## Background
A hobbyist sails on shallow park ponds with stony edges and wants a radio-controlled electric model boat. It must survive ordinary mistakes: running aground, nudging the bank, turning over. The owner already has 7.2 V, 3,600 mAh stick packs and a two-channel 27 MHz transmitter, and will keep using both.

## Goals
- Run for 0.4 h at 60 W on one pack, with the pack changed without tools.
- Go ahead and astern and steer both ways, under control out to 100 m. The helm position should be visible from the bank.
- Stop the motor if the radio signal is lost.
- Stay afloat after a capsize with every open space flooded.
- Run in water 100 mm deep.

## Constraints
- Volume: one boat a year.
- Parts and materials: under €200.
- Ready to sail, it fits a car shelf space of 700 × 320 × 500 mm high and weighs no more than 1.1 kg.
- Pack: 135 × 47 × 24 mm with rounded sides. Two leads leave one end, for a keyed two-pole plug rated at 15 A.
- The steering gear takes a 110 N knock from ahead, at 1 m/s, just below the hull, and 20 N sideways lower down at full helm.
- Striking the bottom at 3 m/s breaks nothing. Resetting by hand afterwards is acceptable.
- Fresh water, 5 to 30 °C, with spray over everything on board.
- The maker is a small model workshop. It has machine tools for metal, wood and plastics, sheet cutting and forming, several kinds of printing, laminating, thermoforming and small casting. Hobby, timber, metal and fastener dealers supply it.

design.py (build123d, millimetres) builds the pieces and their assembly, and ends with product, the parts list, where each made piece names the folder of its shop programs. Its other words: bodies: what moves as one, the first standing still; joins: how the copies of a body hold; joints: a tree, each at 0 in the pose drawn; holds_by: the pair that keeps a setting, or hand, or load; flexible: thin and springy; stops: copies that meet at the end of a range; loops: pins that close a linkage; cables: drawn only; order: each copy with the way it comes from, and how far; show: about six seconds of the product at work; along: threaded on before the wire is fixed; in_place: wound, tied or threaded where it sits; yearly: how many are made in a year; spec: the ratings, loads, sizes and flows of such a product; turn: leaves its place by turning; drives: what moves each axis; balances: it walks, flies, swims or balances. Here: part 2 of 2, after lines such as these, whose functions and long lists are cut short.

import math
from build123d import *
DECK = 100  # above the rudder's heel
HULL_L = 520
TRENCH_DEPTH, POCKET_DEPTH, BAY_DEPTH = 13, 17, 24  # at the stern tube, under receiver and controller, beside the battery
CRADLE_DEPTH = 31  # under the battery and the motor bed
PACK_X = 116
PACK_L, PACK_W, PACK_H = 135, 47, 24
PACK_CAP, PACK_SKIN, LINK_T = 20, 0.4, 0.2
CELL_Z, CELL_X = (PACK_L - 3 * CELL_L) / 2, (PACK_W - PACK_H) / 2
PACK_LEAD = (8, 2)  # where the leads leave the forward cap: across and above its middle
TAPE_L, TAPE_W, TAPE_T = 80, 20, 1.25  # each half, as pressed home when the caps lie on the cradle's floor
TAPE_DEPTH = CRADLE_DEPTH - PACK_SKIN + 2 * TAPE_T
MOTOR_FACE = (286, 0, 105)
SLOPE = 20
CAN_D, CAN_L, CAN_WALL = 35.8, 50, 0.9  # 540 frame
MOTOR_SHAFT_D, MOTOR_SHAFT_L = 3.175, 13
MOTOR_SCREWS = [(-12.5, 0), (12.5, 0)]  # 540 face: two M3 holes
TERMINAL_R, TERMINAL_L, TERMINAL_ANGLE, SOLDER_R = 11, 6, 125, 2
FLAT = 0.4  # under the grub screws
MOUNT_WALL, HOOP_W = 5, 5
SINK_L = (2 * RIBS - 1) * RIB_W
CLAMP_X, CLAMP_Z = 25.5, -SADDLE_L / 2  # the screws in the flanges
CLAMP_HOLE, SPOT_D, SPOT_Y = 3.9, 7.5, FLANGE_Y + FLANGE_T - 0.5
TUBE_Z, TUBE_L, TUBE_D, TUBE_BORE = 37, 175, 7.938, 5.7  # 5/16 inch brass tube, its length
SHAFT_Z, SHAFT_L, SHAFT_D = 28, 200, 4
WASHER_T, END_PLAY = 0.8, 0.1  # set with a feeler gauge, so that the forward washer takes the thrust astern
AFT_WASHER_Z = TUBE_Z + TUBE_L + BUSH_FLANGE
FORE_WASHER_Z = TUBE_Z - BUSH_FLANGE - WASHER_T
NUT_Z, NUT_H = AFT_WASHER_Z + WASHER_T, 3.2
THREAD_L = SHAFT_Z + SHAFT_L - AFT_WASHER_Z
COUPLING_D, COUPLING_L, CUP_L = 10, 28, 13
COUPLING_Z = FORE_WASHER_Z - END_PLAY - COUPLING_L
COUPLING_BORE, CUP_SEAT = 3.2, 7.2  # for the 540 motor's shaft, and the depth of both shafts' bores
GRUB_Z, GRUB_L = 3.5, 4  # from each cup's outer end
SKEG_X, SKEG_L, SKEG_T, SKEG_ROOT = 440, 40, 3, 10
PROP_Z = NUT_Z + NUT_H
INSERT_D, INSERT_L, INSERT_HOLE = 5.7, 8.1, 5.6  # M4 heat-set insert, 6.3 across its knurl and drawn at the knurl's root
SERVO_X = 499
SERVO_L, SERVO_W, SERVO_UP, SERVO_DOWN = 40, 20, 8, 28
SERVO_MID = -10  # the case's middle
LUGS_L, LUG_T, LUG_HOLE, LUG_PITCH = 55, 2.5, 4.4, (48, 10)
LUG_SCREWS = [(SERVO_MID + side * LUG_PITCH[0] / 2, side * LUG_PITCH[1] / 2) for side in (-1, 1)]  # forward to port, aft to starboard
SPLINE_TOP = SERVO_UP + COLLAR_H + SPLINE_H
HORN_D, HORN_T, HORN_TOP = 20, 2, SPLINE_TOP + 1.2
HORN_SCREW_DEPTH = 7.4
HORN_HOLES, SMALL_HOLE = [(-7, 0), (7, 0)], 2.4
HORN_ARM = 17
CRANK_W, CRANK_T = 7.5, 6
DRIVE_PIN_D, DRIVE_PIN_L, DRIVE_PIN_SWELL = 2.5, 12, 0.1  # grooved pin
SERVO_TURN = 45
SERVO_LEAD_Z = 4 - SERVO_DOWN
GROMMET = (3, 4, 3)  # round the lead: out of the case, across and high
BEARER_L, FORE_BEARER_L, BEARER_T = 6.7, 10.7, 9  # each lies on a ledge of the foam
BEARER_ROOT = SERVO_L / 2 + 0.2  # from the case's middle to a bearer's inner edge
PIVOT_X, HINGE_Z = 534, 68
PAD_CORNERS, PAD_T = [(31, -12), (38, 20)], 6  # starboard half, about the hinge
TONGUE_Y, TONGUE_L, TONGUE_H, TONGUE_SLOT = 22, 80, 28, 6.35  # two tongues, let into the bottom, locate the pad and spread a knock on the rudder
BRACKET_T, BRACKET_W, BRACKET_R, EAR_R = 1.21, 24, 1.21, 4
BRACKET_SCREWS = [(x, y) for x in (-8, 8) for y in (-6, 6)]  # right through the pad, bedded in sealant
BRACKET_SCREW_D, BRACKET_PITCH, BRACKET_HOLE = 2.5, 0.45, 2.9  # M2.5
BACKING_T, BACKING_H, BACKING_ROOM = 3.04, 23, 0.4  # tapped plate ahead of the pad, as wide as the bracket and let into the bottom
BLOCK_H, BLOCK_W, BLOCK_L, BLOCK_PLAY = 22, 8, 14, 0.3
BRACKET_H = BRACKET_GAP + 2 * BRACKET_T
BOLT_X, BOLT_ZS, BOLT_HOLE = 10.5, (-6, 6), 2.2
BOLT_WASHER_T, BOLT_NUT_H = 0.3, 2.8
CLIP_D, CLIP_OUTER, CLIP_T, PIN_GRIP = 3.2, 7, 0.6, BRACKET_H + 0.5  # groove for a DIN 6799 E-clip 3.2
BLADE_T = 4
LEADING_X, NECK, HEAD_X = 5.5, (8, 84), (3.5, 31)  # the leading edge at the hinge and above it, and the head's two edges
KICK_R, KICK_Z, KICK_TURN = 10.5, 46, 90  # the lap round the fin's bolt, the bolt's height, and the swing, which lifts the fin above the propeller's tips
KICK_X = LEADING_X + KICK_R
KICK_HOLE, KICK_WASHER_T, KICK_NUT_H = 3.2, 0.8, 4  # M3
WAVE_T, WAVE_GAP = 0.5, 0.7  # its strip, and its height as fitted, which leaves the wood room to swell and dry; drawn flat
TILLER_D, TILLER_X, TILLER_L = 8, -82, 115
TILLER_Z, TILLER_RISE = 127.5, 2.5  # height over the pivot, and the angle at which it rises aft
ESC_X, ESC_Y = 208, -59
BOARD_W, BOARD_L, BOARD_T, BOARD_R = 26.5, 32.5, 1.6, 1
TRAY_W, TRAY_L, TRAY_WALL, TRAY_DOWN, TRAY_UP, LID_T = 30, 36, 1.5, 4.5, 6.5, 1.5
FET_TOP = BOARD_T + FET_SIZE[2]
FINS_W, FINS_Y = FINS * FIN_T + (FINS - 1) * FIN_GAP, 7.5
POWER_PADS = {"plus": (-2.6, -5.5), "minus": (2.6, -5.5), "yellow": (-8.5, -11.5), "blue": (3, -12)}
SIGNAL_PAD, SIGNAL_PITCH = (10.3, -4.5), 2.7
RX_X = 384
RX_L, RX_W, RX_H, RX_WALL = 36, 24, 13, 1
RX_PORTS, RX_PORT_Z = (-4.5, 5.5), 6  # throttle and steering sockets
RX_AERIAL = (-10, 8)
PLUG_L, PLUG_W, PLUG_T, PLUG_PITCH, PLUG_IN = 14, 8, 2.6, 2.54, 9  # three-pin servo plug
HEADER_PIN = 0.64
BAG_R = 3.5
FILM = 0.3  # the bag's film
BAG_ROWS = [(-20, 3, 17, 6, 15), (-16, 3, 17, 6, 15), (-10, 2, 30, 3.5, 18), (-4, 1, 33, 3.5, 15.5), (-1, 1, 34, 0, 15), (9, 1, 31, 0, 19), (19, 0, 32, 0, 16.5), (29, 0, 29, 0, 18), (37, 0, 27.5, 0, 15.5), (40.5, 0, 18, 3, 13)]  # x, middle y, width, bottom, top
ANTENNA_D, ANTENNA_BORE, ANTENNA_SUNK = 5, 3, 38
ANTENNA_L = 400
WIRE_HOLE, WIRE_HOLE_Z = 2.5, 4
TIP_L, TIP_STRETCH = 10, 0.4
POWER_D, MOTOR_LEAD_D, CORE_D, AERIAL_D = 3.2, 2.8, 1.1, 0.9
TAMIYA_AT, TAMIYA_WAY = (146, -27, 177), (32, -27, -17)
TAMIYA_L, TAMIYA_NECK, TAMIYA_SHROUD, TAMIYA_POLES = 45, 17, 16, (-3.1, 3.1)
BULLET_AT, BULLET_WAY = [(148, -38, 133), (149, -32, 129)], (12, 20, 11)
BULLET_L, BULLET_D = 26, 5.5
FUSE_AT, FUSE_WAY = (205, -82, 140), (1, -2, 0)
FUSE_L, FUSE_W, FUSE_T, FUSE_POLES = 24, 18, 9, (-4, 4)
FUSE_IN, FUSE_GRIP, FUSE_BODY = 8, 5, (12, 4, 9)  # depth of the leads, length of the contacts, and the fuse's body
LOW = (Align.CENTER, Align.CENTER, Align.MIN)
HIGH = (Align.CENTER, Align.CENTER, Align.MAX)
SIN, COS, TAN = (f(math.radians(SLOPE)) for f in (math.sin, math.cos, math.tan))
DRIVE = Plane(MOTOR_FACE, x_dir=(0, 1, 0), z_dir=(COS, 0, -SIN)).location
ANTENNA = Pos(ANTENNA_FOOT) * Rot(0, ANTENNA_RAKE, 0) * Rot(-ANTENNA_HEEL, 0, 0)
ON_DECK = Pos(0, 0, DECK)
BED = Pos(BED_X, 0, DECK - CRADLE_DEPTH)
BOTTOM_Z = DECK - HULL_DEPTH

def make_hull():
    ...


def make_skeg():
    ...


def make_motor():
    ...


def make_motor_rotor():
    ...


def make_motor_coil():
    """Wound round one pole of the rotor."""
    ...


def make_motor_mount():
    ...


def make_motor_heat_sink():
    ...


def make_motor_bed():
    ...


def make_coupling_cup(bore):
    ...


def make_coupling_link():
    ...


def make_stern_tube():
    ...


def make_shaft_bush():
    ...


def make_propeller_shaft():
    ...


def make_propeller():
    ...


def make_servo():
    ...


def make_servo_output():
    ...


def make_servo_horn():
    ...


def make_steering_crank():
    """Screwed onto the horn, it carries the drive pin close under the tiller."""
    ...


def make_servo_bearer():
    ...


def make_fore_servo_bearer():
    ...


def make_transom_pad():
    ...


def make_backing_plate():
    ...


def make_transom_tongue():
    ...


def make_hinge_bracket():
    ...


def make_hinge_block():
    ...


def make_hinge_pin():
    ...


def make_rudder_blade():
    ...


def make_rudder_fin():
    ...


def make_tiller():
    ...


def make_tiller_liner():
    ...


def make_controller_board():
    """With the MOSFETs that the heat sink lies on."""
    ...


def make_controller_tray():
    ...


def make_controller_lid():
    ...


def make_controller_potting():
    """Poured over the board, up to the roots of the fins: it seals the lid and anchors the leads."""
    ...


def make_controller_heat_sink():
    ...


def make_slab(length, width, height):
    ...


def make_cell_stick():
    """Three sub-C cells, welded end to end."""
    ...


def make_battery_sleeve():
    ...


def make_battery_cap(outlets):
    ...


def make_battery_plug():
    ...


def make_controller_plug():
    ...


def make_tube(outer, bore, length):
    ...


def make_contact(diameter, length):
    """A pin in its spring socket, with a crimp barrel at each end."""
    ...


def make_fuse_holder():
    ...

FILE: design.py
def make_blade_fuse():
    """With the two contacts that grip its blades."""
    with BuildPart() as fuse:
        with Locations(*[(x, 0, FUSE_IN) for x in FUSE_POLES]):
            Cylinder(POWER_D / 2 + 0.2, FUSE_GRIP, align=LOW)
        with Locations((0, 0, FUSE_IN + FUSE_GRIP)):
            Box(*FUSE_BODY, align=LOW)
    return fuse.part


def make_receiver():
    with BuildPart() as case:
        with Locations((RX_L / 2, 0, 0)):
            Box(RX_L, RX_W, RX_H, align=LOW)
        fillet(case.edges(), 1.2)
        with Locations((RX_L / 2, 0, RX_WALL)):
            Box(RX_L - 2 * RX_WALL, RX_W - 2 * RX_WALL, RX_H - 2 * RX_WALL, align=LOW, mode=Mode.SUBTRACT)
        with Locations((RX_L - 11, 0, RX_H)):
            Box(14, 16, 0.6, mode=Mode.SUBTRACT)  # panel
        with BuildSketch(Plane.YZ):
            with Locations(*[(y, RX_PORT_Z) for y in RX_PORTS]):
                Rectangle(PLUG_W + 0.1, PLUG_T + 0.1)
            with Locations(RX_AERIAL):
                Circle(AERIAL_D / 2 + 0.3)
        extrude(amount=RX_WALL, mode=Mode.SUBTRACT)
    return case.part


def make_receiver_board():
    """Superhet board with its crystal, coils, decoder and two pin headers."""
    with BuildPart() as board:
        with Locations((RX_L / 2, 0, RX_WALL)):
            Box(RX_L - 2 * RX_WALL, RX_W - 2 * RX_WALL, 1.6, align=LOW)
        with Locations((0, 0, RX_WALL + 1.6)):
            with Locations((30, -5), (30, 5)):
                Box(7, 7, 8, align=LOW)
            with Locations((23, -4)):
                Box(4.5, 11, 9, align=LOW)
            with Locations((17, 2)):
                Box(4, 10, 1.6, align=LOW)
            with Locations(*[(PLUG_IN + 1.25, y) for y in RX_PORTS]):
                Box(2.5, PLUG_W, 5, align=LOW)
        with BuildSketch(Plane.YZ.offset(PLUG_IN)):
            with Locations(*[(y, RX_PORT_Z) for y in RX_PORTS]):
                with GridLocations(PLUG_PITCH, 0, 3, 1):
                    Rectangle(HEADER_PIN, HEADER_PIN)
        extrude(amount=-6)
    return board.part


def make_servo_plug():
    with BuildPart() as plug:
        with BuildSketch(Plane.YZ) as outline:
            Rectangle(PLUG_W, PLUG_T)
            chamfer(outline.vertices().group_by(Axis.Y)[-1], 0.6)  # key
        extrude(amount=-PLUG_L)
        with BuildSketch(Plane.YZ):
            with GridLocations(PLUG_PITCH, 0, 3, 1):
                Rectangle(HEADER_PIN - 0.04, HEADER_PIN - 0.04)  # the contacts grip the pins
        extrude(amount=-7, mode=Mode.SUBTRACT)
        with BuildSketch(Plane.YZ.offset(-PLUG_L)):
            with GridLocations(PLUG_PITCH, 0, 3, 1):
                Circle(CORE_D / 2 + 0.2)
        extrude(amount=3, mode=Mode.SUBTRACT)
    return plug.part


def bag_sections(wall):
    sections = []
    for k, (x, y, width, bottom, top) in enumerate(BAG_ROWS):
        with BuildSketch(Plane.YZ.offset(x - wall * (k in (0, len(BAG_ROWS) - 1)))) as outline:
            with Locations((y, (bottom + top) / 2)):
                RectangleRounded(width - 2 * wall, top - bottom - 2 * wall, BAG_R - wall)
        sections.append(outline.sketch)
    return sections


def make_receiver_bag():
    with BuildPart() as bag:
        loft(bag_sections(0), ruled=True)
        loft(bag_sections(FILM), ruled=True, mode=Mode.SUBTRACT)
    return bag.part


def make_bag_tie():
    x, y, width, bottom, top = BAG_ROWS[0]
    with BuildPart() as tie:
        with BuildSketch(Plane.YZ.offset(x + 1.5)):
            with Locations((y, (bottom + top) / 2)):
                RectangleRounded(width + 1.2, top - bottom + 1.2, BAG_R + 0.6)
                RectangleRounded(width, top - bottom, BAG_R, mode=Mode.SUBTRACT)
        extrude(amount=1.2)
    return tie.part


def make_antenna_tube():
    with BuildPart() as tube:
        add(make_tube(ANTENNA_D, ANTENNA_BORE, ANTENNA_L))
        with Locations(Location((0, 0, ANTENNA_SUNK + WIRE_HOLE_Z), (-90, 0, 0))):
            Cylinder(WIRE_HOLE / 2, ANTENNA_D, align=LOW, mode=Mode.SUBTRACT)  # the aerial goes in here
    return tube.part


def make_antenna_cap():
    with BuildPart() as cap:
        with Locations((0, 0, 2)):
            Cylinder(ANTENNA_D / 2 + 0.8, TIP_L, align=HIGH)
        fillet(cap.edges().group_by(Axis.Z)[-1], 2)
        Cylinder((ANTENNA_D - TIP_STRETCH) / 2, TIP_L, align=HIGH, mode=Mode.SUBTRACT)
    return cap.part


# ---------------------------------------------------------------- Standard parts

def make_pan_screw(d, length, head_d, head_h, point=0):
    with BuildPart() as screw:
        Cylinder(head_d / 2, head_h, align=LOW)
        fillet(screw.edges().group_by(Axis.Z)[-1], 0.5 * head_h)
        Cylinder(d / 2, length - point, align=HIGH)
        if point:
            with Locations((0, 0, -length)):
                Cone(0.1 * d, d / 2, point, align=LOW)
        with Locations(Pos(0, 0, head_h), Location((0, 0, head_h), (0, 0, 90))):
            Box(0.55 * head_d, 0.12 * head_d, head_h, mode=Mode.SUBTRACT)  # cross recess
    return screw.part


def make_grub_screw():
    with BuildPart() as screw:
        Cylinder(1.5, GRUB_L, align=HIGH)
        chamfer(screw.edges().group_by(Axis.Z)[0], 0.35)
        with BuildSketch():
            RegularPolygon(0.75, 6, major_radius=False)
        extrude(amount=-1.5, mode=Mode.SUBTRACT)
    return screw.part


def make_nut(d, flats, height):
    with BuildPart() as nut:
        with BuildSketch():
            RegularPolygon(flats / 2, 6, major_radius=False)
            Circle(d / 2, mode=Mode.SUBTRACT)
        extrude(amount=height)
    return nut.part


def make_lock_nut():
    """M3, with a nylon insert in its collar."""
    with BuildPart() as nut:
        add(make_nut(3, 5.5, 2.4))
        add(make_tube(5.2, 3, KICK_NUT_H))
        chamfer(nut.edges().group_by(Axis.Z)[-1].sort_by(SortBy.RADIUS)[-1], 0.4)
    return nut.part


def make_grooved_pin():
    with BuildPart() as pin:
        Cylinder(DRIVE_PIN_D / 2, DRIVE_PIN_L, align=LOW)
        chamfer(pin.edges().filter_by(GeomType.CIRCLE), 0.2)
        with Locations((0, 0, 0.5)):  # the ridges that the grooves throw up, as one band
            Cylinder((DRIVE_PIN_D + DRIVE_PIN_SWELL) / 2, CRANK_T - 0.5, align=LOW)
    return pin.part


def make_insert():
    with BuildPart() as insert:
        Cylinder(INSERT_D / 2, INSERT_L, align=HIGH)
        Hole(SHAFT_D / 2)
    return insert.part


def make_e_clip():
    with BuildPart() as clip:
        with BuildSketch():
            Circle(CLIP_OUTER / 2)
            Circle(CLIP_D / 2, mode=Mode.SUBTRACT)
            Rectangle(4, 0.85 * CLIP_D, align=(Align.MIN, Align.CENTER), mode=Mode.SUBTRACT)
        extrude(amount=CLIP_T)
    return clip.part


# ---------------------------------------------------------------- Places

def along(at, way):
    """A place whose z points the given way and whose x lies level."""
    return Plane(at, x_dir=Vector(0, 0, 1).cross(Vector(way)), z_dir=way).location


UPRIGHT = Rot(90, 0, 0)  # stands a flat piece in the centre plane
TOP_DOWN = Rot(-90, 0, 0)  # turns a screw's head to +y
PACK = along((PACK_X, 0, DECK - CRADLE_DEPTH + PACK_H / 2), (1, 0, 0))
TAPE = Pos(PACK_X + PACK_L / 2, 0, DECK - TAPE_DEPTH)
TRANSOM = along((HULL_L, 0, HINGE_Z), (1, 0, 0))
SERVO = Pos(SERVO_X, 0, DECK)
RUDDER = Pos(PIVOT_X, 0, 0)
HINGE = RUDDER * Pos(0, 0, HINGE_Z) * Rot(180, 0, 0)  # the block's cheek lies to starboard
KICK = RUDDER * Pos(KICK_X, -BLADE_T / 2 - KICK_WASHER_T, KICK_Z) * TOP_DOWN  # along the fin's bolt, from under its head to starboard
KICK_GRIP = 2 * (KICK_WASHER_T + BLADE_T)
TILLER = RUDDER * Pos(0, 0, TILLER_Z) * Rot(0, -TILLER_RISE, 0)
CUPS = [DRIVE * Pos(0, 0, COUPLING_Z), DRIVE * Pos(0, 0, COUPLING_Z + COUPLING_L) * Rot(0, 180, 0)]
ESC = Pos(ESC_X, ESC_Y, DECK - POCKET_DEPTH + TRAY_DOWN)
BAG = Pos(RX_X, 0, DECK - POCKET_DEPTH)
RECEIVER = BAG * Pos(0, 0, FILM)
TAMIYA = along(TAMIYA_AT, TAMIYA_WAY)
BULLETS = [along(at, BULLET_WAY) for at in BULLET_AT]
FUSE = along(FUSE_AT, FUSE_WAY)
PIN_TOP = HINGE_Z + BRACKET_H / 2

if __name__ == "__main__":
    bush, washer, grub = make_shaft_bush(), make_tube(9, 4.3, WASHER_T), make_grub_screw()
    coil, stick, tongue, servo_plug = make_motor_coil(), make_cell_stick(), make_transom_tongue(), make_servo_plug()
    motor_screw, clamp_screw = make_pan_screw(3, 8, 5.6, 2.4), make_pan_screw(3.5, 32, 6.6, 2.9, 2.8)
    bracket_screw, large_washer, tape = make_pan_screw(BRACKET_SCREW_D, 10, 5, 2.1), make_tube(9, 3.2, KICK_WASHER_T), make_slab(TAPE_L, TAPE_W, TAPE_T)
    crank_screw, bolt, nut = make_pan_screw(2.2, 6.5, 4.2, 1.8, 1.8), make_pan_screw(2, 10, 4, 1.6), make_nut(2, 4, BOLT_NUT_H)
    lug_screw, lug_washer, bolt_washer = make_pan_screw(2.2, 9.5, 4.2, 1.8, 1.8), make_tube(6, 2.7, 0.5), make_tube(5, 2.2, BOLT_WASHER_T)
    pole, bullet, sleeve = make_contact(POWER_D + 0.4, TAMIYA_L - 16), make_contact(4, BULLET_L - 8), make_tube(BULLET_D, 4, BULLET_L)
    assembly = Compound(children=[
        ON_DECK * make_hull(),  # Hull-1
        Pos(SKEG_X, SKEG_T / 2, BOTTOM_Z) * UPRIGHT * make_skeg(),  # Skeg-1
        DRIVE * Pos(0, 0, TUBE_Z) * make_stern_tube(),  # Stern tube-1
        DRIVE * Pos(0, 0, TUBE_Z) * bush,  # Shaft bush-1
        DRIVE * Pos(0, 0, TUBE_Z + TUBE_L) * Rot(180, 0, 0) * bush,  # Shaft bush-2
        DRIVE * Pos(0, 0, SHAFT_Z) * make_propeller_shaft(),  # Propeller shaft-1
        *[DRIVE * Pos(0, 0, z) * washer for z in (FORE_WASHER_Z, AFT_WASHER_Z)],  # Thrust washer
        DRIVE * Pos(0, 0, NUT_Z) * make_nut(SHAFT_D, 7, NUT_H),  # Lock nut-1
        DRIVE * Pos(0, 0, PROP_Z) * Rot(0, 0, 90) * make_propeller(),  # Propeller-1
        DRIVE * Pos(0, 0, PROP_Z) * Rot(180, 0, 0) * make_insert(),  # Propeller insert-1
        CUPS[0] * make_coupling_cup(COUPLING_BORE),  # Coupling motor cup-1
        CUPS[1] * make_coupling_cup(SHAFT_D),  # Coupling shaft cup-1
        DRIVE * Pos(0, 0, COUPLING_Z + COUPLING_L / 2) * make_coupling_link(),  # Coupling link-1
        *[cup * Pos(0, d / 2 - FLAT + GRUB_L, GRUB_Z) * TOP_DOWN * grub for cup, d in zip(CUPS, (MOTOR_SHAFT_D, SHAFT_D))],  # Grub screw
        BED * make_motor_bed(),  # Motor bed-1
        DRIVE * make_motor_mount(),  # Motor mount-1
        DRIVE * make_motor(),  # Motor-1
        DRIVE * make_motor_rotor(),  # Motor rotor-1
        *[DRIVE * Rot(0, 0, 120 * k) * coil for k in range(3)],  # Motor coil
        *[DRIVE * Pos(x, y, MOUNT_WALL) * motor_screw for x, y in MOTOR_SCREWS],  # Motor screw
        DRIVE * Pos(0, 0, CLAMP_Z - SINK_L / 2) * make_motor_heat_sink(),  # Motor heat sink-1
        *[DRIVE * Pos(x, SPOT_Y, CLAMP_Z) * TOP_DOWN * clamp_screw for x in (-CLAMP_X, CLAMP_X)],  # Clamp screw
        SERVO * Pos(SERVO_MID + BEARER_ROOT, 0, -BEARER_T) * make_servo_bearer(),  # Servo bearer-1
        SERVO * Pos(SERVO_MID - BEARER_ROOT, 0, -BEARER_T) * Rot(0, 0, 180) * make_fore_servo_bearer(),  # Fore servo bearer-1
        SERVO * make_servo(),  # Servo-1
        SERVO * make_servo_output(),  # Servo output-1
        SERVO * make_servo_horn(),  # Servo horn-1
        SERVO * Pos(0, 0, HORN_TOP) * motor_screw,  # Horn screw-1
        SERVO * Pos(0, 0, HORN_TOP) * make_steering_crank(),  # Steering crank-1
        *[SERVO * Pos(x, y, HORN_TOP - HORN_T) * Rot(180, 0, 0) * crank_screw for x, y in HORN_HOLES],  # Crank screw
        SERVO * Pos(HORN_ARM, 0, HORN_TOP) * make_grooved_pin(),  # Drive pin-1
        *[SERVO * Pos(x, y, LUG_T) * lug_washer for x, y in LUG_SCREWS],  # Servo washer
        *[SERVO * Pos(x, y, LUG_T + 0.5) * lug_screw for x, y in LUG_SCREWS],  # Servo screw
        TRANSOM * make_transom_pad(),  # Transom pad-1
        *[Pos(HULL_L, y + PAD_T / 2, BOTTOM_Z) * UPRIGHT * tongue for y in (-TONGUE_Y, TONGUE_Y)],  # Transom tongue
        TRANSOM * Pos(0, 0, -BACKING_T) * make_backing_plate(),  # Backing plate-1
        TRANSOM * Pos(0, 0, PAD_T) * make_hinge_bracket(),  # Hinge bracket-1
        *[TRANSOM * Pos(x, y, PAD_T + BRACKET_T) * bracket_screw for x, y in BRACKET_SCREWS],  # Bracket screw
        RUDDER * Pos(0, 0, PIN_TOP) * make_hinge_pin(),  # Hinge pin-1
        RUDDER * Pos(0, 0, PIN_TOP - PIN_GRIP - CLIP_T) * Rot(0, 0, 90) * make_e_clip(),  # Hinge clip-1
        HINGE * make_hinge_block(),  # Hinge block-1
        RUDDER * Pos(0, BLADE_T / 2, 0) * UPRIGHT * make_rudder_blade(),  # Rudder blade-1
        *[HINGE * Pos(BOLT_X, -BLOCK_W / 2, z) * UPRIGHT * bolt for z in BOLT_ZS],  # Rudder bolt
        *[HINGE * Pos(BOLT_X, BLADE_T / 2, z) * TOP_DOWN * bolt_washer for z in BOLT_ZS],  # Rudder washer
        *[HINGE * Pos(BOLT_X, BLADE_T / 2 + BOLT_WASHER_T, z) * TOP_DOWN * nut for z in BOLT_ZS],  # Rudder nut
        RUDDER * Pos(0, 3 * BLADE_T / 2, 0) * UPRIGHT * make_rudder_fin(),  # Rudder fin-1
        KICK * Rot(180, 0, 0) * make_pan_screw(3, 16, 5.6, 2.4),  # Fin bolt-1
        *[KICK * Pos(0, 0, z) * large_washer for z in (0, KICK_GRIP - KICK_WASHER_T)],  # Fin washer
        KICK * Pos(0, 0, KICK_GRIP) * make_tube(7, 3.2, WAVE_T),  # Wave washer-1
        KICK * Pos(0, 0, KICK_GRIP + WAVE_GAP) * make_lock_nut(),  # Fin nut-1
        TILLER * make_tiller(),  # Tiller-1
        TILLER * Pos(0, 0, -TILLER_D / 2) * make_tiller_liner(),  # Tiller liner-1
        ESC * make_controller_tray(),  # Controller tray-1
        ESC * make_controller_board(),  # Controller board-1
        ESC * Pos(0, FINS_Y, FET_TOP) * make_controller_heat_sink(),  # Controller heat sink-1
        ESC * make_controller_lid(),  # Controller lid-1
        ESC * make_controller_potting(),  # Controller potting-1
        PACK * make_battery_sleeve(),  # Battery sleeve-1
        PACK * Pos(CELL_X, 0, CELL_Z) * stick,  # Cell stick-1
        PACK * Pos(-CELL_X, 0, PACK_L - CELL_Z) * Rot(180, 0, 0) * stick,  # Cell stick-2
        PACK * Pos(0, 0, PACK_L - CELL_Z) * make_slab(2 * CELL_X + 8, 8, LINK_T),  # Cell link-1
        PACK * make_battery_cap(outlets=True),  # Battery front cap-1
        PACK * Pos(0, 0, PACK_L) * Rot(0, 180, 0) * make_battery_cap(outlets=False),  # Battery rear cap-1
        TAPE * tape,  # Hook tape-1
        TAPE * Pos(0, 0, TAPE_T) * tape,  # Loop tape-1
        TAMIYA * make_battery_plug(),  # Battery plug-1
        TAMIYA * make_controller_plug(),  # Controller plug-1
        *[TAMIYA * Pos(x, 0, 8) * pole for x in TAMIYA_POLES],  # Plug contact
        *[place * Pos(0, 0, 4) * bullet for place in BULLETS],  # Bullet connector
        *[place * sleeve for place in BULLETS],  # Bullet sleeve
        FUSE * make_fuse_holder(),  # Fuse holder-1
        FUSE * make_blade_fuse(),  # Blade fuse-1
        BAG * make_receiver_bag(),  # Receiver bag-1
        BAG * make_bag_tie(),  # Bag tie-1
        RECEIVER * make_receiver(),  # Receiver-1
        RECEIVER * make_receiver_board(),  # Receiver board-1
        *[RECEIVER * Pos(PLUG_IN, y, RX_PORT_Z) * servo_plug for y in RX_PORTS],  # Servo plug
        ANTENNA * Pos(0, 0, -ANTENNA_SUNK) * make_antenna_tube(),  # Antenna tube-1
        ANTENNA * Pos(0, 0, ANTENNA_L - ANTENNA_SUNK) * make_antenna_cap(),  # Antenna cap-1
    ])


# ---------------------------------------------------------------- Wiring

def spot(place, x, y, z):
    return tuple((place * Pos(x, y, z)).position)


def lead(d, colour, points):
    """A wire on the hull through the given points, running smoothly from each to the next."""
    p = [Vector(q) for q in points]
    steps = [(b - a).normalized() for a, b in zip(p, p[1:])]
    lengths = [(b - a).length for a, b in zip(p, p[1:])]
    ways = [steps[0], *((a * m + b * n).normalized() for a, b, n, m in zip(steps, steps[1:], lengths, lengths[1:])), steps[-1]]
    return {"d": d, "finish": colour + " plastic", "through": [["hull", [round(v, 2) for v in q], [round(v, 3) for v in w]] for q, w in zip(p, ways)]}


def ribbon(colours, points, first, last):
    """Three cores side by side; at the two ends they fan out to the pitch of their terminals."""
    p, across, sides = [Vector(q) for q in points], Vector(0, 1, 0), []
    for k in range(len(p)):
        way = (p[min(k + 1, len(p) - 1)] - p[max(k - 1, 0)]).normalized()
        level = Vector(-way.Y, way.X, 0)
        if level.length > 0.3:
            across = level.normalized() * math.copysign(1, level.dot(across))
        sides.append(across * (first if k < 2 else last if k >= len(p) - 2 else CORE_D))
    return [lead(CORE_D, colour, [q + side * k for q, side in zip(p, sides)]) for k, colour in zip((-1, 0, 1), colours)]


def from_board(x, y):
    return [spot(ESC, x, y, BOARD_T), spot(ESC, x, y, TRAY_UP + LID_T)]


def to_receiver(port):
    return [spot(RECEIVER, PLUG_IN - PLUG_L + x, port, RX_PORT_Z) for x in (-1, 3)]


def motor_tag(turn):
    place = DRIVE * Rot(0, 0, TERMINAL_ANGLE + turn)
    return [spot(place, TERMINAL_R, 0, -CAN_L - TERMINAL_L - z) for z in (6, 0)]


def power_leads(side, pole, pad, colour, arch, drop, onward=None):
    """From the pack to the plug and on to the controller; a lead with an onward part passes through the fuse."""
    pack = [spot(PACK, side * PACK_LEAD[0], PACK_LEAD[1], z) for z in (CELL_Z, -1)]
    plug, board = [spot(TAMIYA, pole, 0, z) for z in (TAMIYA_L - 8, TAMIYA_L)], from_board(*POWER_PADS[pad])[::-1]
    into, out = [[spot(FUSE, x, 0, z) for z in (0, FUSE_IN)] for x in FUSE_POLES]
    runs = [[*plug, *drop, *into], [*out[::-1], *onward, *board]] if onward else [[*plug, *drop, *board]]
    return [lead(POWER_D, colour, [*pack, *arch, spot(TAMIYA, pole, 0, 0), spot(TAMIYA, pole, 0, 8)]),
            *[lead(POWER_D, colour, run) for run in runs]]


def motor_leads(place, pad, colour, rise, run, turn):
    return [lead(MOTOR_LEAD_D, colour, [*from_board(*POWER_PADS[pad]), *rise, spot(place, 0, 0, 0), spot(place, 0, 0, 4)]),
            lead(MOTOR_LEAD_D, "#c9b040", [spot(place, 0, 0, BULLET_L - 4), spot(place, 0, 0, BULLET_L), *run, *motor_tag(turn)])]


# Rails: 7.2 V, 15 A at most, from the pack through the 15 A Tamiya plug (the only switch), a 15 A fuse and 1.5 mm2 leads to the 25 A controller;
#        5 V, 1.5 A, from the controller's regulator through the throttle lead to the receiver, and on to the servo.
# Motor (8 A running, 12 A held at the bank): the controller's bridge, by the yellow and blue leads and their bullets.
#        Its limiter is set to 14 A, which holds at a start, a reversal or a stall; at 0.0043 N m/A, less 1 A unloaded, that gives 0.055 N m.
#        A fouled propeller or a hot sink opens the bridge alone, which closes again at neutral: the radio and the rudder stay live.
# Servo (1 A stalled) and its potentiometer: its own board, by its three-core lead from channel 1.
# Throttle: channel 2. The controller arms only at neutral, and stops the motor when the pulses cease. There is no brake, fan or stop button.
CABLES = [
    *power_leads(-1, TAMIYA_POLES[0], "plus", "#a01c2c", [(104, -6, 95), (102, -5, 115), (103, -7, 140), (108, -12, 162), (118, -18, 178), (131, -22, 183)], [(186, -65.5, 151.5), (197, -75, 142)], [(206, -75, 139.2), (203.3, -69.5, 135.2), (202, -67.5, 127.5), (205, -64.8, 109)]),
    *power_leads(1, TAMIYA_POLES[1], "minus", "#16161c", [(104, 6, 95), (102, 4, 114), (104, 1, 139), (114, -5, 157), (126, -11, 171), (138, -17, 178)], [(194, -57, 145), (205, -62, 127), (210, -64.5, 106)]),
    *motor_leads(BULLETS[0], "yellow", "#c9b040", [(197, -70.5, 108), (186, -69, 117), (168, -64, 119), (153, -58, 121), (145, -48, 127)], [(170, -9, 144), (186, -1, 135), (204, 5, 123)], 180),
    *motor_leads(BULLETS[1], "blue", "#4a64a8", [(209, -72, 103), (200, -74.5, 109), (183, -71, 112), (165, -62, 115), (152, -53, 118), (146, -42, 123)], [(172, -4, 146), (192, -4, 145), (211, -6, 142)], 0),
    *ribbon(("#16161c", "#a01c2c", "#2a2450"), [*from_board(*SIGNAL_PAD), (221, -61, 102), (229, -55, 104), (243, -51, 102), (281, -53, 101), (295, -52, 103), (314, -56, 102), (325, -60, 101.5), (333, -55, 101.5),
                                               (332, -43, 101.5), (331, -33, 101.5), (336, -22, 101.5), (348, -9, 100), (349, 3, 101), (352, 12, 101), (359, 8, 96), (366, 1, 93), (372, -3.5, 90), *to_receiver(RX_PORTS[0])], SIGNAL_PITCH, PLUG_PITCH),
    *ribbon(("#4a2418", "#a01c2c", "#c8502c"), [*[spot(SERVO, SERVO_MID - SERVO_L / 2 - x, 0, SERVO_LEAD_Z) for x in (0, GROMMET[0])], (463.5, 0, 78), (463, 1, 84.5), (464.5, 4, 88.5), (465.5, 13, 91), (467, 11.5, 103.5),
                                               (457, 15, 106), (443, 12, 104), (426, 12, 102), (409, 17, 102.5),
                                               (395, 22, 102), (384, 24, 102.5), (372, 21, 100), (360, 19, 94), (354, 13, 91), (359, 7.5, 92), (368, 6.5, 91.5), *to_receiver(RX_PORTS[1])], CORE_D, PLUG_PITCH),
    lead(AERIAL_D, "#30343c", [*[spot(RECEIVER, x, *RX_AERIAL) for x in (3, -3)], (372, -6, 94), (363, -3.5, 95), (356, -10, 100), (349, -28, 101.5), (335, -39, 103.5),
                               *[spot(ANTENNA, 0, y, z) for y, z in ((3, WIRE_HOLE_Z - 0.5), (0, WIRE_HOLE_Z + 3), (0, WIRE_HOLE_Z + 8), (0, ANTENNA_L - ANTENNA_SUNK - 1))]]),
]

MOTOR = "small brushed DC motor 540, 7.2 V, 16000 rpm, with 100 nF suppressor"
HOBBY_SERVO = "hobby servo standard 43 g, waterproof, plastic gears, 0.35 N m, 5 V 1 A"
CONTROLLER = "waterproof brushed speed controller 7.2 V 25 A, reversing, with current limiter, resetting overload and thermal cut-out, fail-safe and 5 V 1.5 A BEC"
COUPLING = "dogbone shaft coupling 10 x 28, bores 3.2 and 4"
BATTERY = "NiMH battery pack 7.2 V 3600 mAh, six sub-C"
HOOK_AND_LOOP = "self-adhesive hook-and-loop tape 20 x 80, pair"
CONNECTOR = "Tamiya two-pole connector pair 15 A"
BULLET = "bullet connector pair 4 mm 50 A with sleeve"
FUSE_SET = "splash-proof in-line holder for mini blade fuses, 20 A, with 15 A fuse"
RADIO = "radio receiver 27 MHz, 2 channels, 5 V"
AFT, AHEAD, UP = [COS, 0, -SIN], [-COS, 0, SIN], [0, 0, 1]
COUPLING_PARTS = ["Coupling motor cup-1", "Coupling link-1", "Coupling shaft cup-1"]
SQUARE = [SIN, 0, COS]  # up, square to the shaft
RUDDER_TURN = math.degrees(math.atan2(HORN_ARM * math.sin(math.radians(SERVO_TURN)), PIVOT_X - SERVO_X - HORN_ARM * math.cos(math.radians(SERVO_TURN))))


def copies(name, count):
    return [f"{name}-{k + 1}" for k in range(count)]


def put(names, way=None, travel=None):
    step = {"put": [names] if isinstance(names, str) else names}
    return {**step, "from": way, "travel": travel} if way else step


product = {
    "name": "Foam radio-controlled boat",
    "yearly": 1,
    "pieces": {
        "Hull": {"folder": "hull", "material": "foam", "finish": "white plastic"},
        "Skeg": {"folder": "skeg", "material": "plywood", "finish": "plywood"},
        "Stern tube": {"folder": "stern_tube", "material": "brass C260", "finish": "brass"},
        "Shaft bush": {"folder": "shaft_bush", "material": "phosphor bronze", "finish": "bronze"},
        "Propeller shaft": {"folder": "propeller_shaft", "material": "stainless steel 316", "finish": "stainless steel",
                            "threads": [{"male": True, "d": SHAFT_D, "pitch": 0.7, "from": [0, 0, SHAFT_L - THREAD_L], "to": [0, 0, SHAFT_L]}]},
        "Thrust washer": {"bought": "NYLON M4"},
        "Lock nut": {"bought": "ISO4032 M4", "material": "stainless steel 316", "finish": "stainless steel"},
        "Propeller": {"folder": "propeller", "material": "PA12", "finish": "black plastic"},
        "Propeller insert": {"bought": "knurled heat-set insert M4 x 8.1", "material": "brass", "finish": "brass", "grams": 1,
                             "threads": [{"male": False, "d": SHAFT_D, "pitch": 0.7, "from": [0, 0, 0], "to": [0, 0, -INSERT_L]}]},
        **{name: {"bought": COUPLING, "material": "stainless steel 303", "finish": "stainless steel", "grams": 6,
                  "threads": [{"male": False, "d": 3, "pitch": 0.5, "from": [0, COUPLING_D / 2, GRUB_Z], "to": [0, 1, GRUB_Z]}]} for name in ("Coupling motor cup", "Coupling shaft cup")},
        "Coupling link": {"bought": COUPLING, "material": "stainless steel 420", "finish": "stainless steel", "grams": 1.3},
        "Grub screw": {"bought": "ISO4026 M3x4", "material": "stainless steel 304", "finish": "stainless steel"},  # held by thread locker too
        "Motor bed": {"folder": "motor_bed", "material": "beech", "finish": "beech"},
        "Motor mount": {"folder": "motor_mount", "material": "PA12", "finish": "black plastic"},
        "Motor": {"bought": MOTOR, "material": "steel", "finish": "zinc steel", "grams": 108,
                  "threads": [{"male": False, "d": 3, "pitch": 0.5, "from": [x, y, 0], "to": [x, y, -3]} for x, y in MOTOR_SCREWS]},
        "Motor rotor": {"bought": MOTOR, "material": "steel", "finish": "steel", "grams": 35},
        "Motor coil": {"bought": MOTOR, "material": "copper", "finish": "copper", "grams": 5.5},
        "Motor screw": {"bought": "ISO7045 M3x8", "material": "stainless steel 304", "finish": "stainless steel"},  # held by thread locker too
        "Motor heat sink": {"folder": "motor_heat_sink", "material": "aluminium 6061-T6", "finish": "aluminium"},  # on a film of thermal paste
        "Clamp screw": {"bought": "TAPPING 3.5x32", "material": "stainless steel 304", "finish": "blackened steel"},
        "Servo bearer": {"folder": "servo_bearer", "material": "plywood", "finish": "white paint"},
        "Fore servo bearer": {"folder": "fore_servo_bearer", "material": "plywood", "finish": "white paint"},
        "Servo": {"bought": HOBBY_SERVO, "material": "PA6-GF30", "finish": "black plastic", "grams": 40},
        "Servo output": {"bought": HOBBY_SERVO, "material": "PA6", "finish": "white plastic", "grams": 1,
                         "threads": [{"male": False, "d": 3, "pitch": 0.5, "from": [0, 0, SPLINE_TOP], "to": [0, 0, SPLINE_TOP - HORN_SCREW_DEPTH]}]},
        "Servo horn": {"bought": HOBBY_SERVO, "material": "PA6-GF30", "finish": "black plastic", "grams": 1},  # the round horn, two of its holes opened out by hand

        "Horn screw": {"bought": "ISO7045 M3x8", "material": "stainless steel 304", "finish": "stainless steel"},
        "Steering crank": {"folder": "steering_crank", "material": "acetal (POM)", "finish": "white plastic"},
        "Crank screw": {"bought": "TAPPING 2.2x6.5", "material": "stainless steel 304", "finish": "stainless steel"},
        "Drive pin": {"bought": "half-length grooved pin 2.5 x 12", "material": "stainless steel 303", "finish": "stainless steel", "grams": 0.5},
        "Servo washer": {"bought": "ISO7089 M2.5", "material": "stainless steel 304", "finish": "stainless steel"},
        "Servo screw": {"bought": "TAPPING 2.2x9.5", "material": "stainless steel 304", "finish": "stainless steel"},
        "Transom pad": {"folder": "transom_pad", "material": "plywood", "finish": "plywood"},
        "Transom tongue": {"folder": "transom_tongue", "material": "plywood", "finish": "plywood"},
        "Hinge bracket": {"folder": "hinge_bracket", "material": "brass C260", "finish": "brass"},
        "Backing plate": {"folder": "backing_plate", "material": "stainless steel 304", "finish": "stainless steel",
                          "threads": [{"male": False, "d": BRACKET_SCREW_D, "pitch": BRACKET_PITCH, "from": [x, y, BACKING_T], "to": [x, y, 0]} for x, y in BRACKET_SCREWS]},
        "Bracket screw": {"bought": "ISO7045 M2.5x10", "material": "stainless steel 304", "finish": "stainless steel"},
        "Hinge pin": {"folder": "hinge_pin", "material": "stainless steel 303", "finish": "stainless steel"},
        "Hinge clip": {"bought": "DIN6799 3.2", "material": "stainless spring steel 301", "finish": "stainless steel"},
        "Hinge block": {"folder": "hinge_block", "material": "brass C360", "finish": "brass"},
        "Rudder blade": {"folder": "rudder_blade", "material": "plywood", "finish": "mahogany"},
        "Rudder bolt": {"bought": "ISO7045 M2x10", "material": "stainless steel 304", "finish": "stainless steel"},
        "Rudder washer": {"bought": "ISO7089 M2", "material": "stainless steel 304", "finish": "stainless steel"},
        "Rudder nut": {"bought": "nylon-insert lock nut M2", "material": "stainless steel 304", "finish": "stainless steel", "grams": 0.2,
                       "threads": [{"male": False, "d": 2, "pitch": 0.4, "from": [0, 0, 0], "to": [0, 0, BOLT_NUT_H]}]},
        "Rudder fin": {"folder": "rudder_fin", "material": "plywood", "finish": "mahogany"},
        "Fin bolt": {"bought": "ISO7045 M3x16", "material": "stainless steel 304", "finish": "stainless steel"},
        "Fin washer": {"bought": "large washer ISO7093 M3, 9 x 0.8, stainless", "material": "stainless steel 304", "finish": "stainless steel", "grams": 0.35},
        "Wave washer": {"bought": "DIN137 M3", "material": "stainless spring steel 301", "finish": "stainless steel"},
        "Fin nut": {"bought": "ISO10511 M3", "material": "stainless steel 304", "finish": "stainless steel"},
        "Tiller": {"folder": "tiller", "material": "beech", "finish": "beech"},
        "Tiller liner": {"folder": "tiller_liner", "material": "brass C360", "finish": "brass"},
        "Controller tray": {"bought": CONTROLLER, "material": "ABS", "finish": "#1c2440 plastic", "grams": 4},
        "Controller board": {"bought": CONTROLLER, "material": "FR4", "finish": "green plastic", "grams": 7},
        "Controller heat sink": {"bought": CONTROLLER, "material": "aluminium", "finish": "#2670b0 anodised aluminium", "grams": 5},
        "Controller lid": {"bought": CONTROLLER, "material": "ABS", "finish": "#1c2440 plastic", "grams": 1.5},
        "Controller potting": {"bought": CONTROLLER, "material": "epoxy", "finish": "black plastic", "grams": 2.5},
        "Battery sleeve": {"bought": BATTERY, "material": "PVC", "finish": "#34303c plastic", "grams": 6},
        "Cell stick": {"bought": BATTERY, "material": "steel", "finish": "steel", "grams": 171},
        "Cell link": {"bought": BATTERY, "material": "nickel", "finish": "steel", "grams": 0.4},
        "Battery front cap": {"bought": BATTERY, "material": "PP", "finish": "black plastic", "grams": 3},
        "Battery rear cap": {"bought": BATTERY, "material": "PP", "finish": "black plastic", "grams": 3},
        **{name: {"bought": HOOK_AND_LOOP, "material": "fabric", "finish": "black plastic", "grams": 0.8} for name in ("Hook tape", "Loop tape")},
        "Battery plug": {"bought": CONNECTOR, "material": "PA6", "finish": "#d4d4d8 plastic", "grams": 1.4},
        "Controller plug": {"bought": CONNECTOR, "material": "PA6", "finish": "#d4d4d8 plastic", "grams": 1.8},
        "Plug contact": {"bought": CONNECTOR, "material": "brass", "finish": "brass", "grams": 0.9},
        "Bullet connector": {"bought": BULLET, "material": "brass", "finish": "steel", "grams": 1.2},
        "Bullet sleeve": {"bought": BULLET, "material": "PVC", "finish": "#c4bca4 plastic", "grams": 0.4},
        "Fuse holder": {"bought": FUSE_SET, "material": "PA6", "finish": "black plastic", "grams": 5},
        "Blade fuse": {"bought": FUSE_SET, "material": "brass", "finish": "brass", "grams": 1},
        "Receiver bag": {"bought": "polythene bag 50 x 70", "material": "LDPE", "finish": "clear", "grams": 0.4, "flexible": True},
        "Bag tie": {"bought": "wire twist tie 80 mm", "material": "steel", "finish": "grey plastic", "grams": 0.2, "flexible": True},
        "Receiver": {"bought": RADIO, "material": "ABS", "finish": "#9a9ea8 plastic", "grams": 4},
        "Receiver board": {"bought": RADIO, "material": "FR4", "finish": "green plastic", "grams": 9},
        "Servo plug": {"bought": "three-pin servo plug 2.54 mm, 3 A", "material": "PA6", "finish": "black plastic", "grams": 0.4},
        "Antenna tube": {"folder": "antenna_tube", "material": "PVC", "finish": "white plastic"},
        "Antenna cap": {"bought": "rubber end cap 5 x 10", "material": "rubber", "finish": "white rubber", "grams": 0.2},
    },
    "bodies": {
        "hull": ["Hull-1"],
        "shaft": ["Motor rotor-1", *copies("Motor coil", 3), *COUPLING_PARTS, *copies("Grub screw", 2), "Propeller shaft-1", "Lock nut-1", "Propeller-1", "Propeller insert-1"],
        "horn": ["Servo output-1", "Servo horn-1", "Horn screw-1", "Steering crank-1", *copies("Crank screw", 2), "Drive pin-1"],
        "rudder": ["Hinge block-1", "Rudder blade-1", *copies("Rudder bolt", 2), *copies("Rudder washer", 2), *copies("Rudder nut", 2), "Tiller-1", "Tiller liner-1",
                   "Fin bolt-1", *copies("Fin washer", 2), "Wave washer-1", "Fin nut-1"],
        "fin": ["Rudder fin-1"],
    },
    "joins": [
        *[[name, "Hull-1", "glue"] for name in ("Stern tube-1", "Skeg-1", "Motor bed-1", "Servo bearer-1", "Fore servo bearer-1", "Transom pad-1", *copies("Transom tongue", 2), "Antenna tube-1")],  # epoxy
        *[[name, "Transom pad-1", "glue"] for name in (*copies("Transom tongue", 2), "Backing plate-1")],
        ["Skeg-1", "Stern tube-1", "glue"],
        *[[name, "Stern tube-1", "glue"] for name in copies("Shaft bush", 2)],  # retaining compound, which cures with the shaft through both
        ["Propeller insert-1", "Propeller-1", "press"],  # melted in
        ["Drive pin-1", "Steering crank-1", "press"],
        ["Tiller-1", "Rudder blade-1", "glue"],
        ["Tiller liner-1", "Tiller-1", "glue"],
        ["Controller tray-1", "Hull-1", "press"],
        ["Hook tape-1", "Hull-1", "glue"],  # on a skin of epoxy, since its own adhesive lifts off bare foam
        ["Loop tape-1", "Battery sleeve-1", "glue"],
        *[[name, "Battery sleeve-1", "press"] for name in ("Battery front cap-1", "Battery rear cap-1")],  # pushed on tight, as the pack is sold
        ["Receiver bag-1", "Hull-1", "rests"],
        ["Bag tie-1", "Receiver bag-1", "tie"],
        *[[name, "Receiver board-1", "press"] for name in copies("Servo plug", 2)],  # spring contacts that unplug by hand
        ["Antenna cap-1", "Antenna tube-1", "press"],  # stretched over it
    ],
    "joints": [
        {"name": "propeller", "type": "hinge", "on": "hull", "moves": "shaft", "at": MOTOR_FACE, "axis": AFT},
        {"name": "servo", "type": "hinge", "on": "hull", "moves": "horn", "at": [SERVO_X, 0, DECK], "axis": UP, "range": [-SERVO_TURN, SERVO_TURN]},
        {"name": "rudder", "type": "hinge", "on": "hull", "moves": "rudder", "at": [PIVOT_X, 0, HINGE_Z], "axis": UP, "range": [-RUDDER_TURN, RUDDER_TURN]},
        {"name": "kick-up", "type": "hinge", "on": "rudder", "moves": "fin", "at": [PIVOT_X + KICK_X, BLADE_T, KICK_Z], "axis": [0, -1, 0], "range": [0, KICK_TURN],
         "holds_by": ["Rudder blade-1", "Rudder fin-1"]},
    ],
    "stops": [{"joint": "kick-up", "at": turn, "between": ["Rudder fin-1", "Hinge block-1"]} for turn in (0, KICK_TURN)],
    "loops": [{"between": ["rudder", "horn"], "type": "slot", "at": [SERVO_X + HORN_ARM, 0, TILLER_Z - TILLER_D / 2], "axis": UP, "along": [1, 0, 0]}],
    "drives": [
        {"joint": "propeller", "by": ["Motor-1", "Motor rotor-1"], "rated": 0.03, "peak": 0.055, "speed": 13600 * 6, "brake": False},
        {"joint": "servo", "by": ["Servo-1", "Servo output-1"], "rated": 0.12, "peak": 0.35, "speed": 300, "brake": False},
    ],
    "balances": True,  # it floats
    "cables": CABLES,
    "order": [
        put("Hull-1"),
        put("Skeg-1", [0, 0, -1], 15),
        {"group": "stern tube", "steps": [put("Stern tube-1"), put("Shaft bush-1", AHEAD, 12), put("Shaft bush-2", AFT, 12)]},
        put("@stern tube", AFT, 200),
        put("Motor bed-1", UP, 35),
        {"group": "shaft", "steps": [put("Propeller shaft-1"), put("Lock nut-1", AFT, 20),
                                     {"group": "propeller", "steps": [put("Propeller-1"), put("Propeller insert-1", AHEAD, 12)]}, put("@propeller", AFT, 15), put("Thrust washer-2", AHEAD, 220)]},
        put("@shaft", AFT, 230),
        put("Thrust washer-1", AHEAD, 25),
        put(COUPLING_PARTS, AHEAD, 12),
        put("Grub screw-2", SQUARE, 10),
        {"group": "motor", "steps": [put("Motor mount-1"), put(["Motor-1", "Motor rotor-1", *copies("Motor coil", 3)], AHEAD, 50),
                                     put(copies("Motor screw", 2), AFT, 12)]},  # tightened with the can held down on its seat
        put("@motor", AHEAD, 90),  # down the bed's slope, into its cup
        put("Motor heat sink-1", SQUARE, 35),
        put(copies("Clamp screw", 2), SQUARE, 35),  # in turn, a sixth of a turn past contact: about 300 N each, which closes the pinch gap by 0.1 mm
        put("Grub screw-1", SQUARE, 10),
        put(["Servo bearer-1", "Fore servo bearer-1"], UP, 15),
        put(["Servo-1", "Servo output-1"], UP, 35),
        put(copies("Servo washer", 2), UP, 10),
        put(copies("Servo screw", 2), UP, 15),
        {"group": "crank", "steps": [put("Steering crank-1"), put("Drive pin-1", [0, 0, -1], 15), put("Servo horn-1", [0, 0, -1], 10), put(copies("Crank screw", 2), [0, 0, -1], 10)]},
        put("@crank", UP, 10),
        put("Horn screw-1", UP, 15),
        {"group": "transom", "steps": [put("Transom pad-1"), put(copies("Transom tongue", 2), [-1, 0, 0], 10), put("Backing plate-1", [-1, 0, 0], 10),
                                       put("Hinge bracket-1", [1, 0, 0], 10), put(copies("Bracket screw", 4), [1, 0, 0], 15)]},
        put("@transom", [1, 0, 0], TONGUE_L + 5),
        {"group": "rudder", "steps": [put("Hinge block-1"), put("Rudder blade-1", [0, -1, 0], 15), put(copies("Rudder bolt", 2), [0, 1, 0], 15),
                                      put(copies("Rudder washer", 2), [0, -1, 0], 8), put(copies("Rudder nut", 2), [0, -1, 0], 8),
                                      put("Fin washer-1", [0, -1, 0], 8), put("Fin bolt-1", [0, -1, 0], 20),
                                      *[put(name, [0, 1, 0], 15) for name in ("Rudder fin-1", "Fin washer-2", "Wave washer-1", "Fin nut-1")]]},
        put("@rudder", [1, 0, 0], 20),
        put("Hinge pin-1", UP, 30),
        put("Hinge clip-1", [0, -1, 0], 20),
        {"group": "tiller", "steps": [put("Tiller-1"), put("Tiller liner-1", list(-TILLER.z_axis.direction), 8)]},
        put("@tiller", UP, 15),
        put(["Controller tray-1", "Controller board-1", "Controller heat sink-1", "Controller lid-1", "Controller potting-1"], UP, 25),
        {"group": "radio", "steps": [put(["Receiver-1", "Receiver board-1"]), put(copies("Servo plug", 2), [-1, 0, 0], 12),
                                     {"put": ["Receiver bag-1"], "in_place": "tied"}, {"put": ["Bag tie-1"], "in_place": "tied"}]},
        put("@radio", UP, 25),
        put("Antenna tube-1", list(ANTENNA.z_axis.direction), 45),
        put("Antenna cap-1", list(ANTENNA.z_axis.direction), 12),
        put("Hook tape-1", UP, 5),
        {"group": "battery", "steps": [put(["Battery sleeve-1", *copies("Cell stick", 2), "Cell link-1", "Battery front cap-1", "Battery rear cap-1"]), put("Loop tape-1", [0, 0, -1], 5)]},
        {**put("@battery", AHEAD, 150),  # tail first, under the motor, then pressed down onto the hooks
         "turn": {"at": spot(PACK, 0, PACK_H / 2, PACK_L), "axis": [0, 1, 0], "angle": SLOPE}},
        put(copies("Bullet connector", 2) + copies("Bullet sleeve", 2), UP, 30),
        put(["Battery plug-1", "Controller plug-1", *copies("Plug contact", 2)], UP, 30),
        put(["Fuse holder-1", "Blade fuse-1"], UP, 30),
    ],
    "show": [
        {"move": {"propeller": 720}, "seconds": 1, "steady": True},
        {"move": {"propeller": 1800, "servo": SERVO_TURN}, "seconds": 1.5, "steady": True},
        {"move": {"propeller": 3240, "servo": -SERVO_TURN}, "seconds": 2, "steady": True},
        {"move": {"propeller": 4320, "servo": 0}, "seconds": 1.5, "steady": True},
    ],
    "spec": {"grams": 867, "volts": 7.2, "watts": 60, "run_hours": 0.4,  # the mass is an estimate, summed by groups, with a hull of 64 g
             "loads": [{"on": "Rudder blade-1", "newtons": 110, "way": [1, 0, 0], "at": [PIVOT_X + LEADING_X, 0, KICK_Z]},  # a knock at 1 m/s, too high to trip the fin
                       {"on": "Rudder fin-1", "newtons": 20, "way": [0, 1, 0], "at": [PIVOT_X + LEADING_X, BLADE_T / 2, KICK_Z / 2]}]},  # full helm in the propeller's wash
}
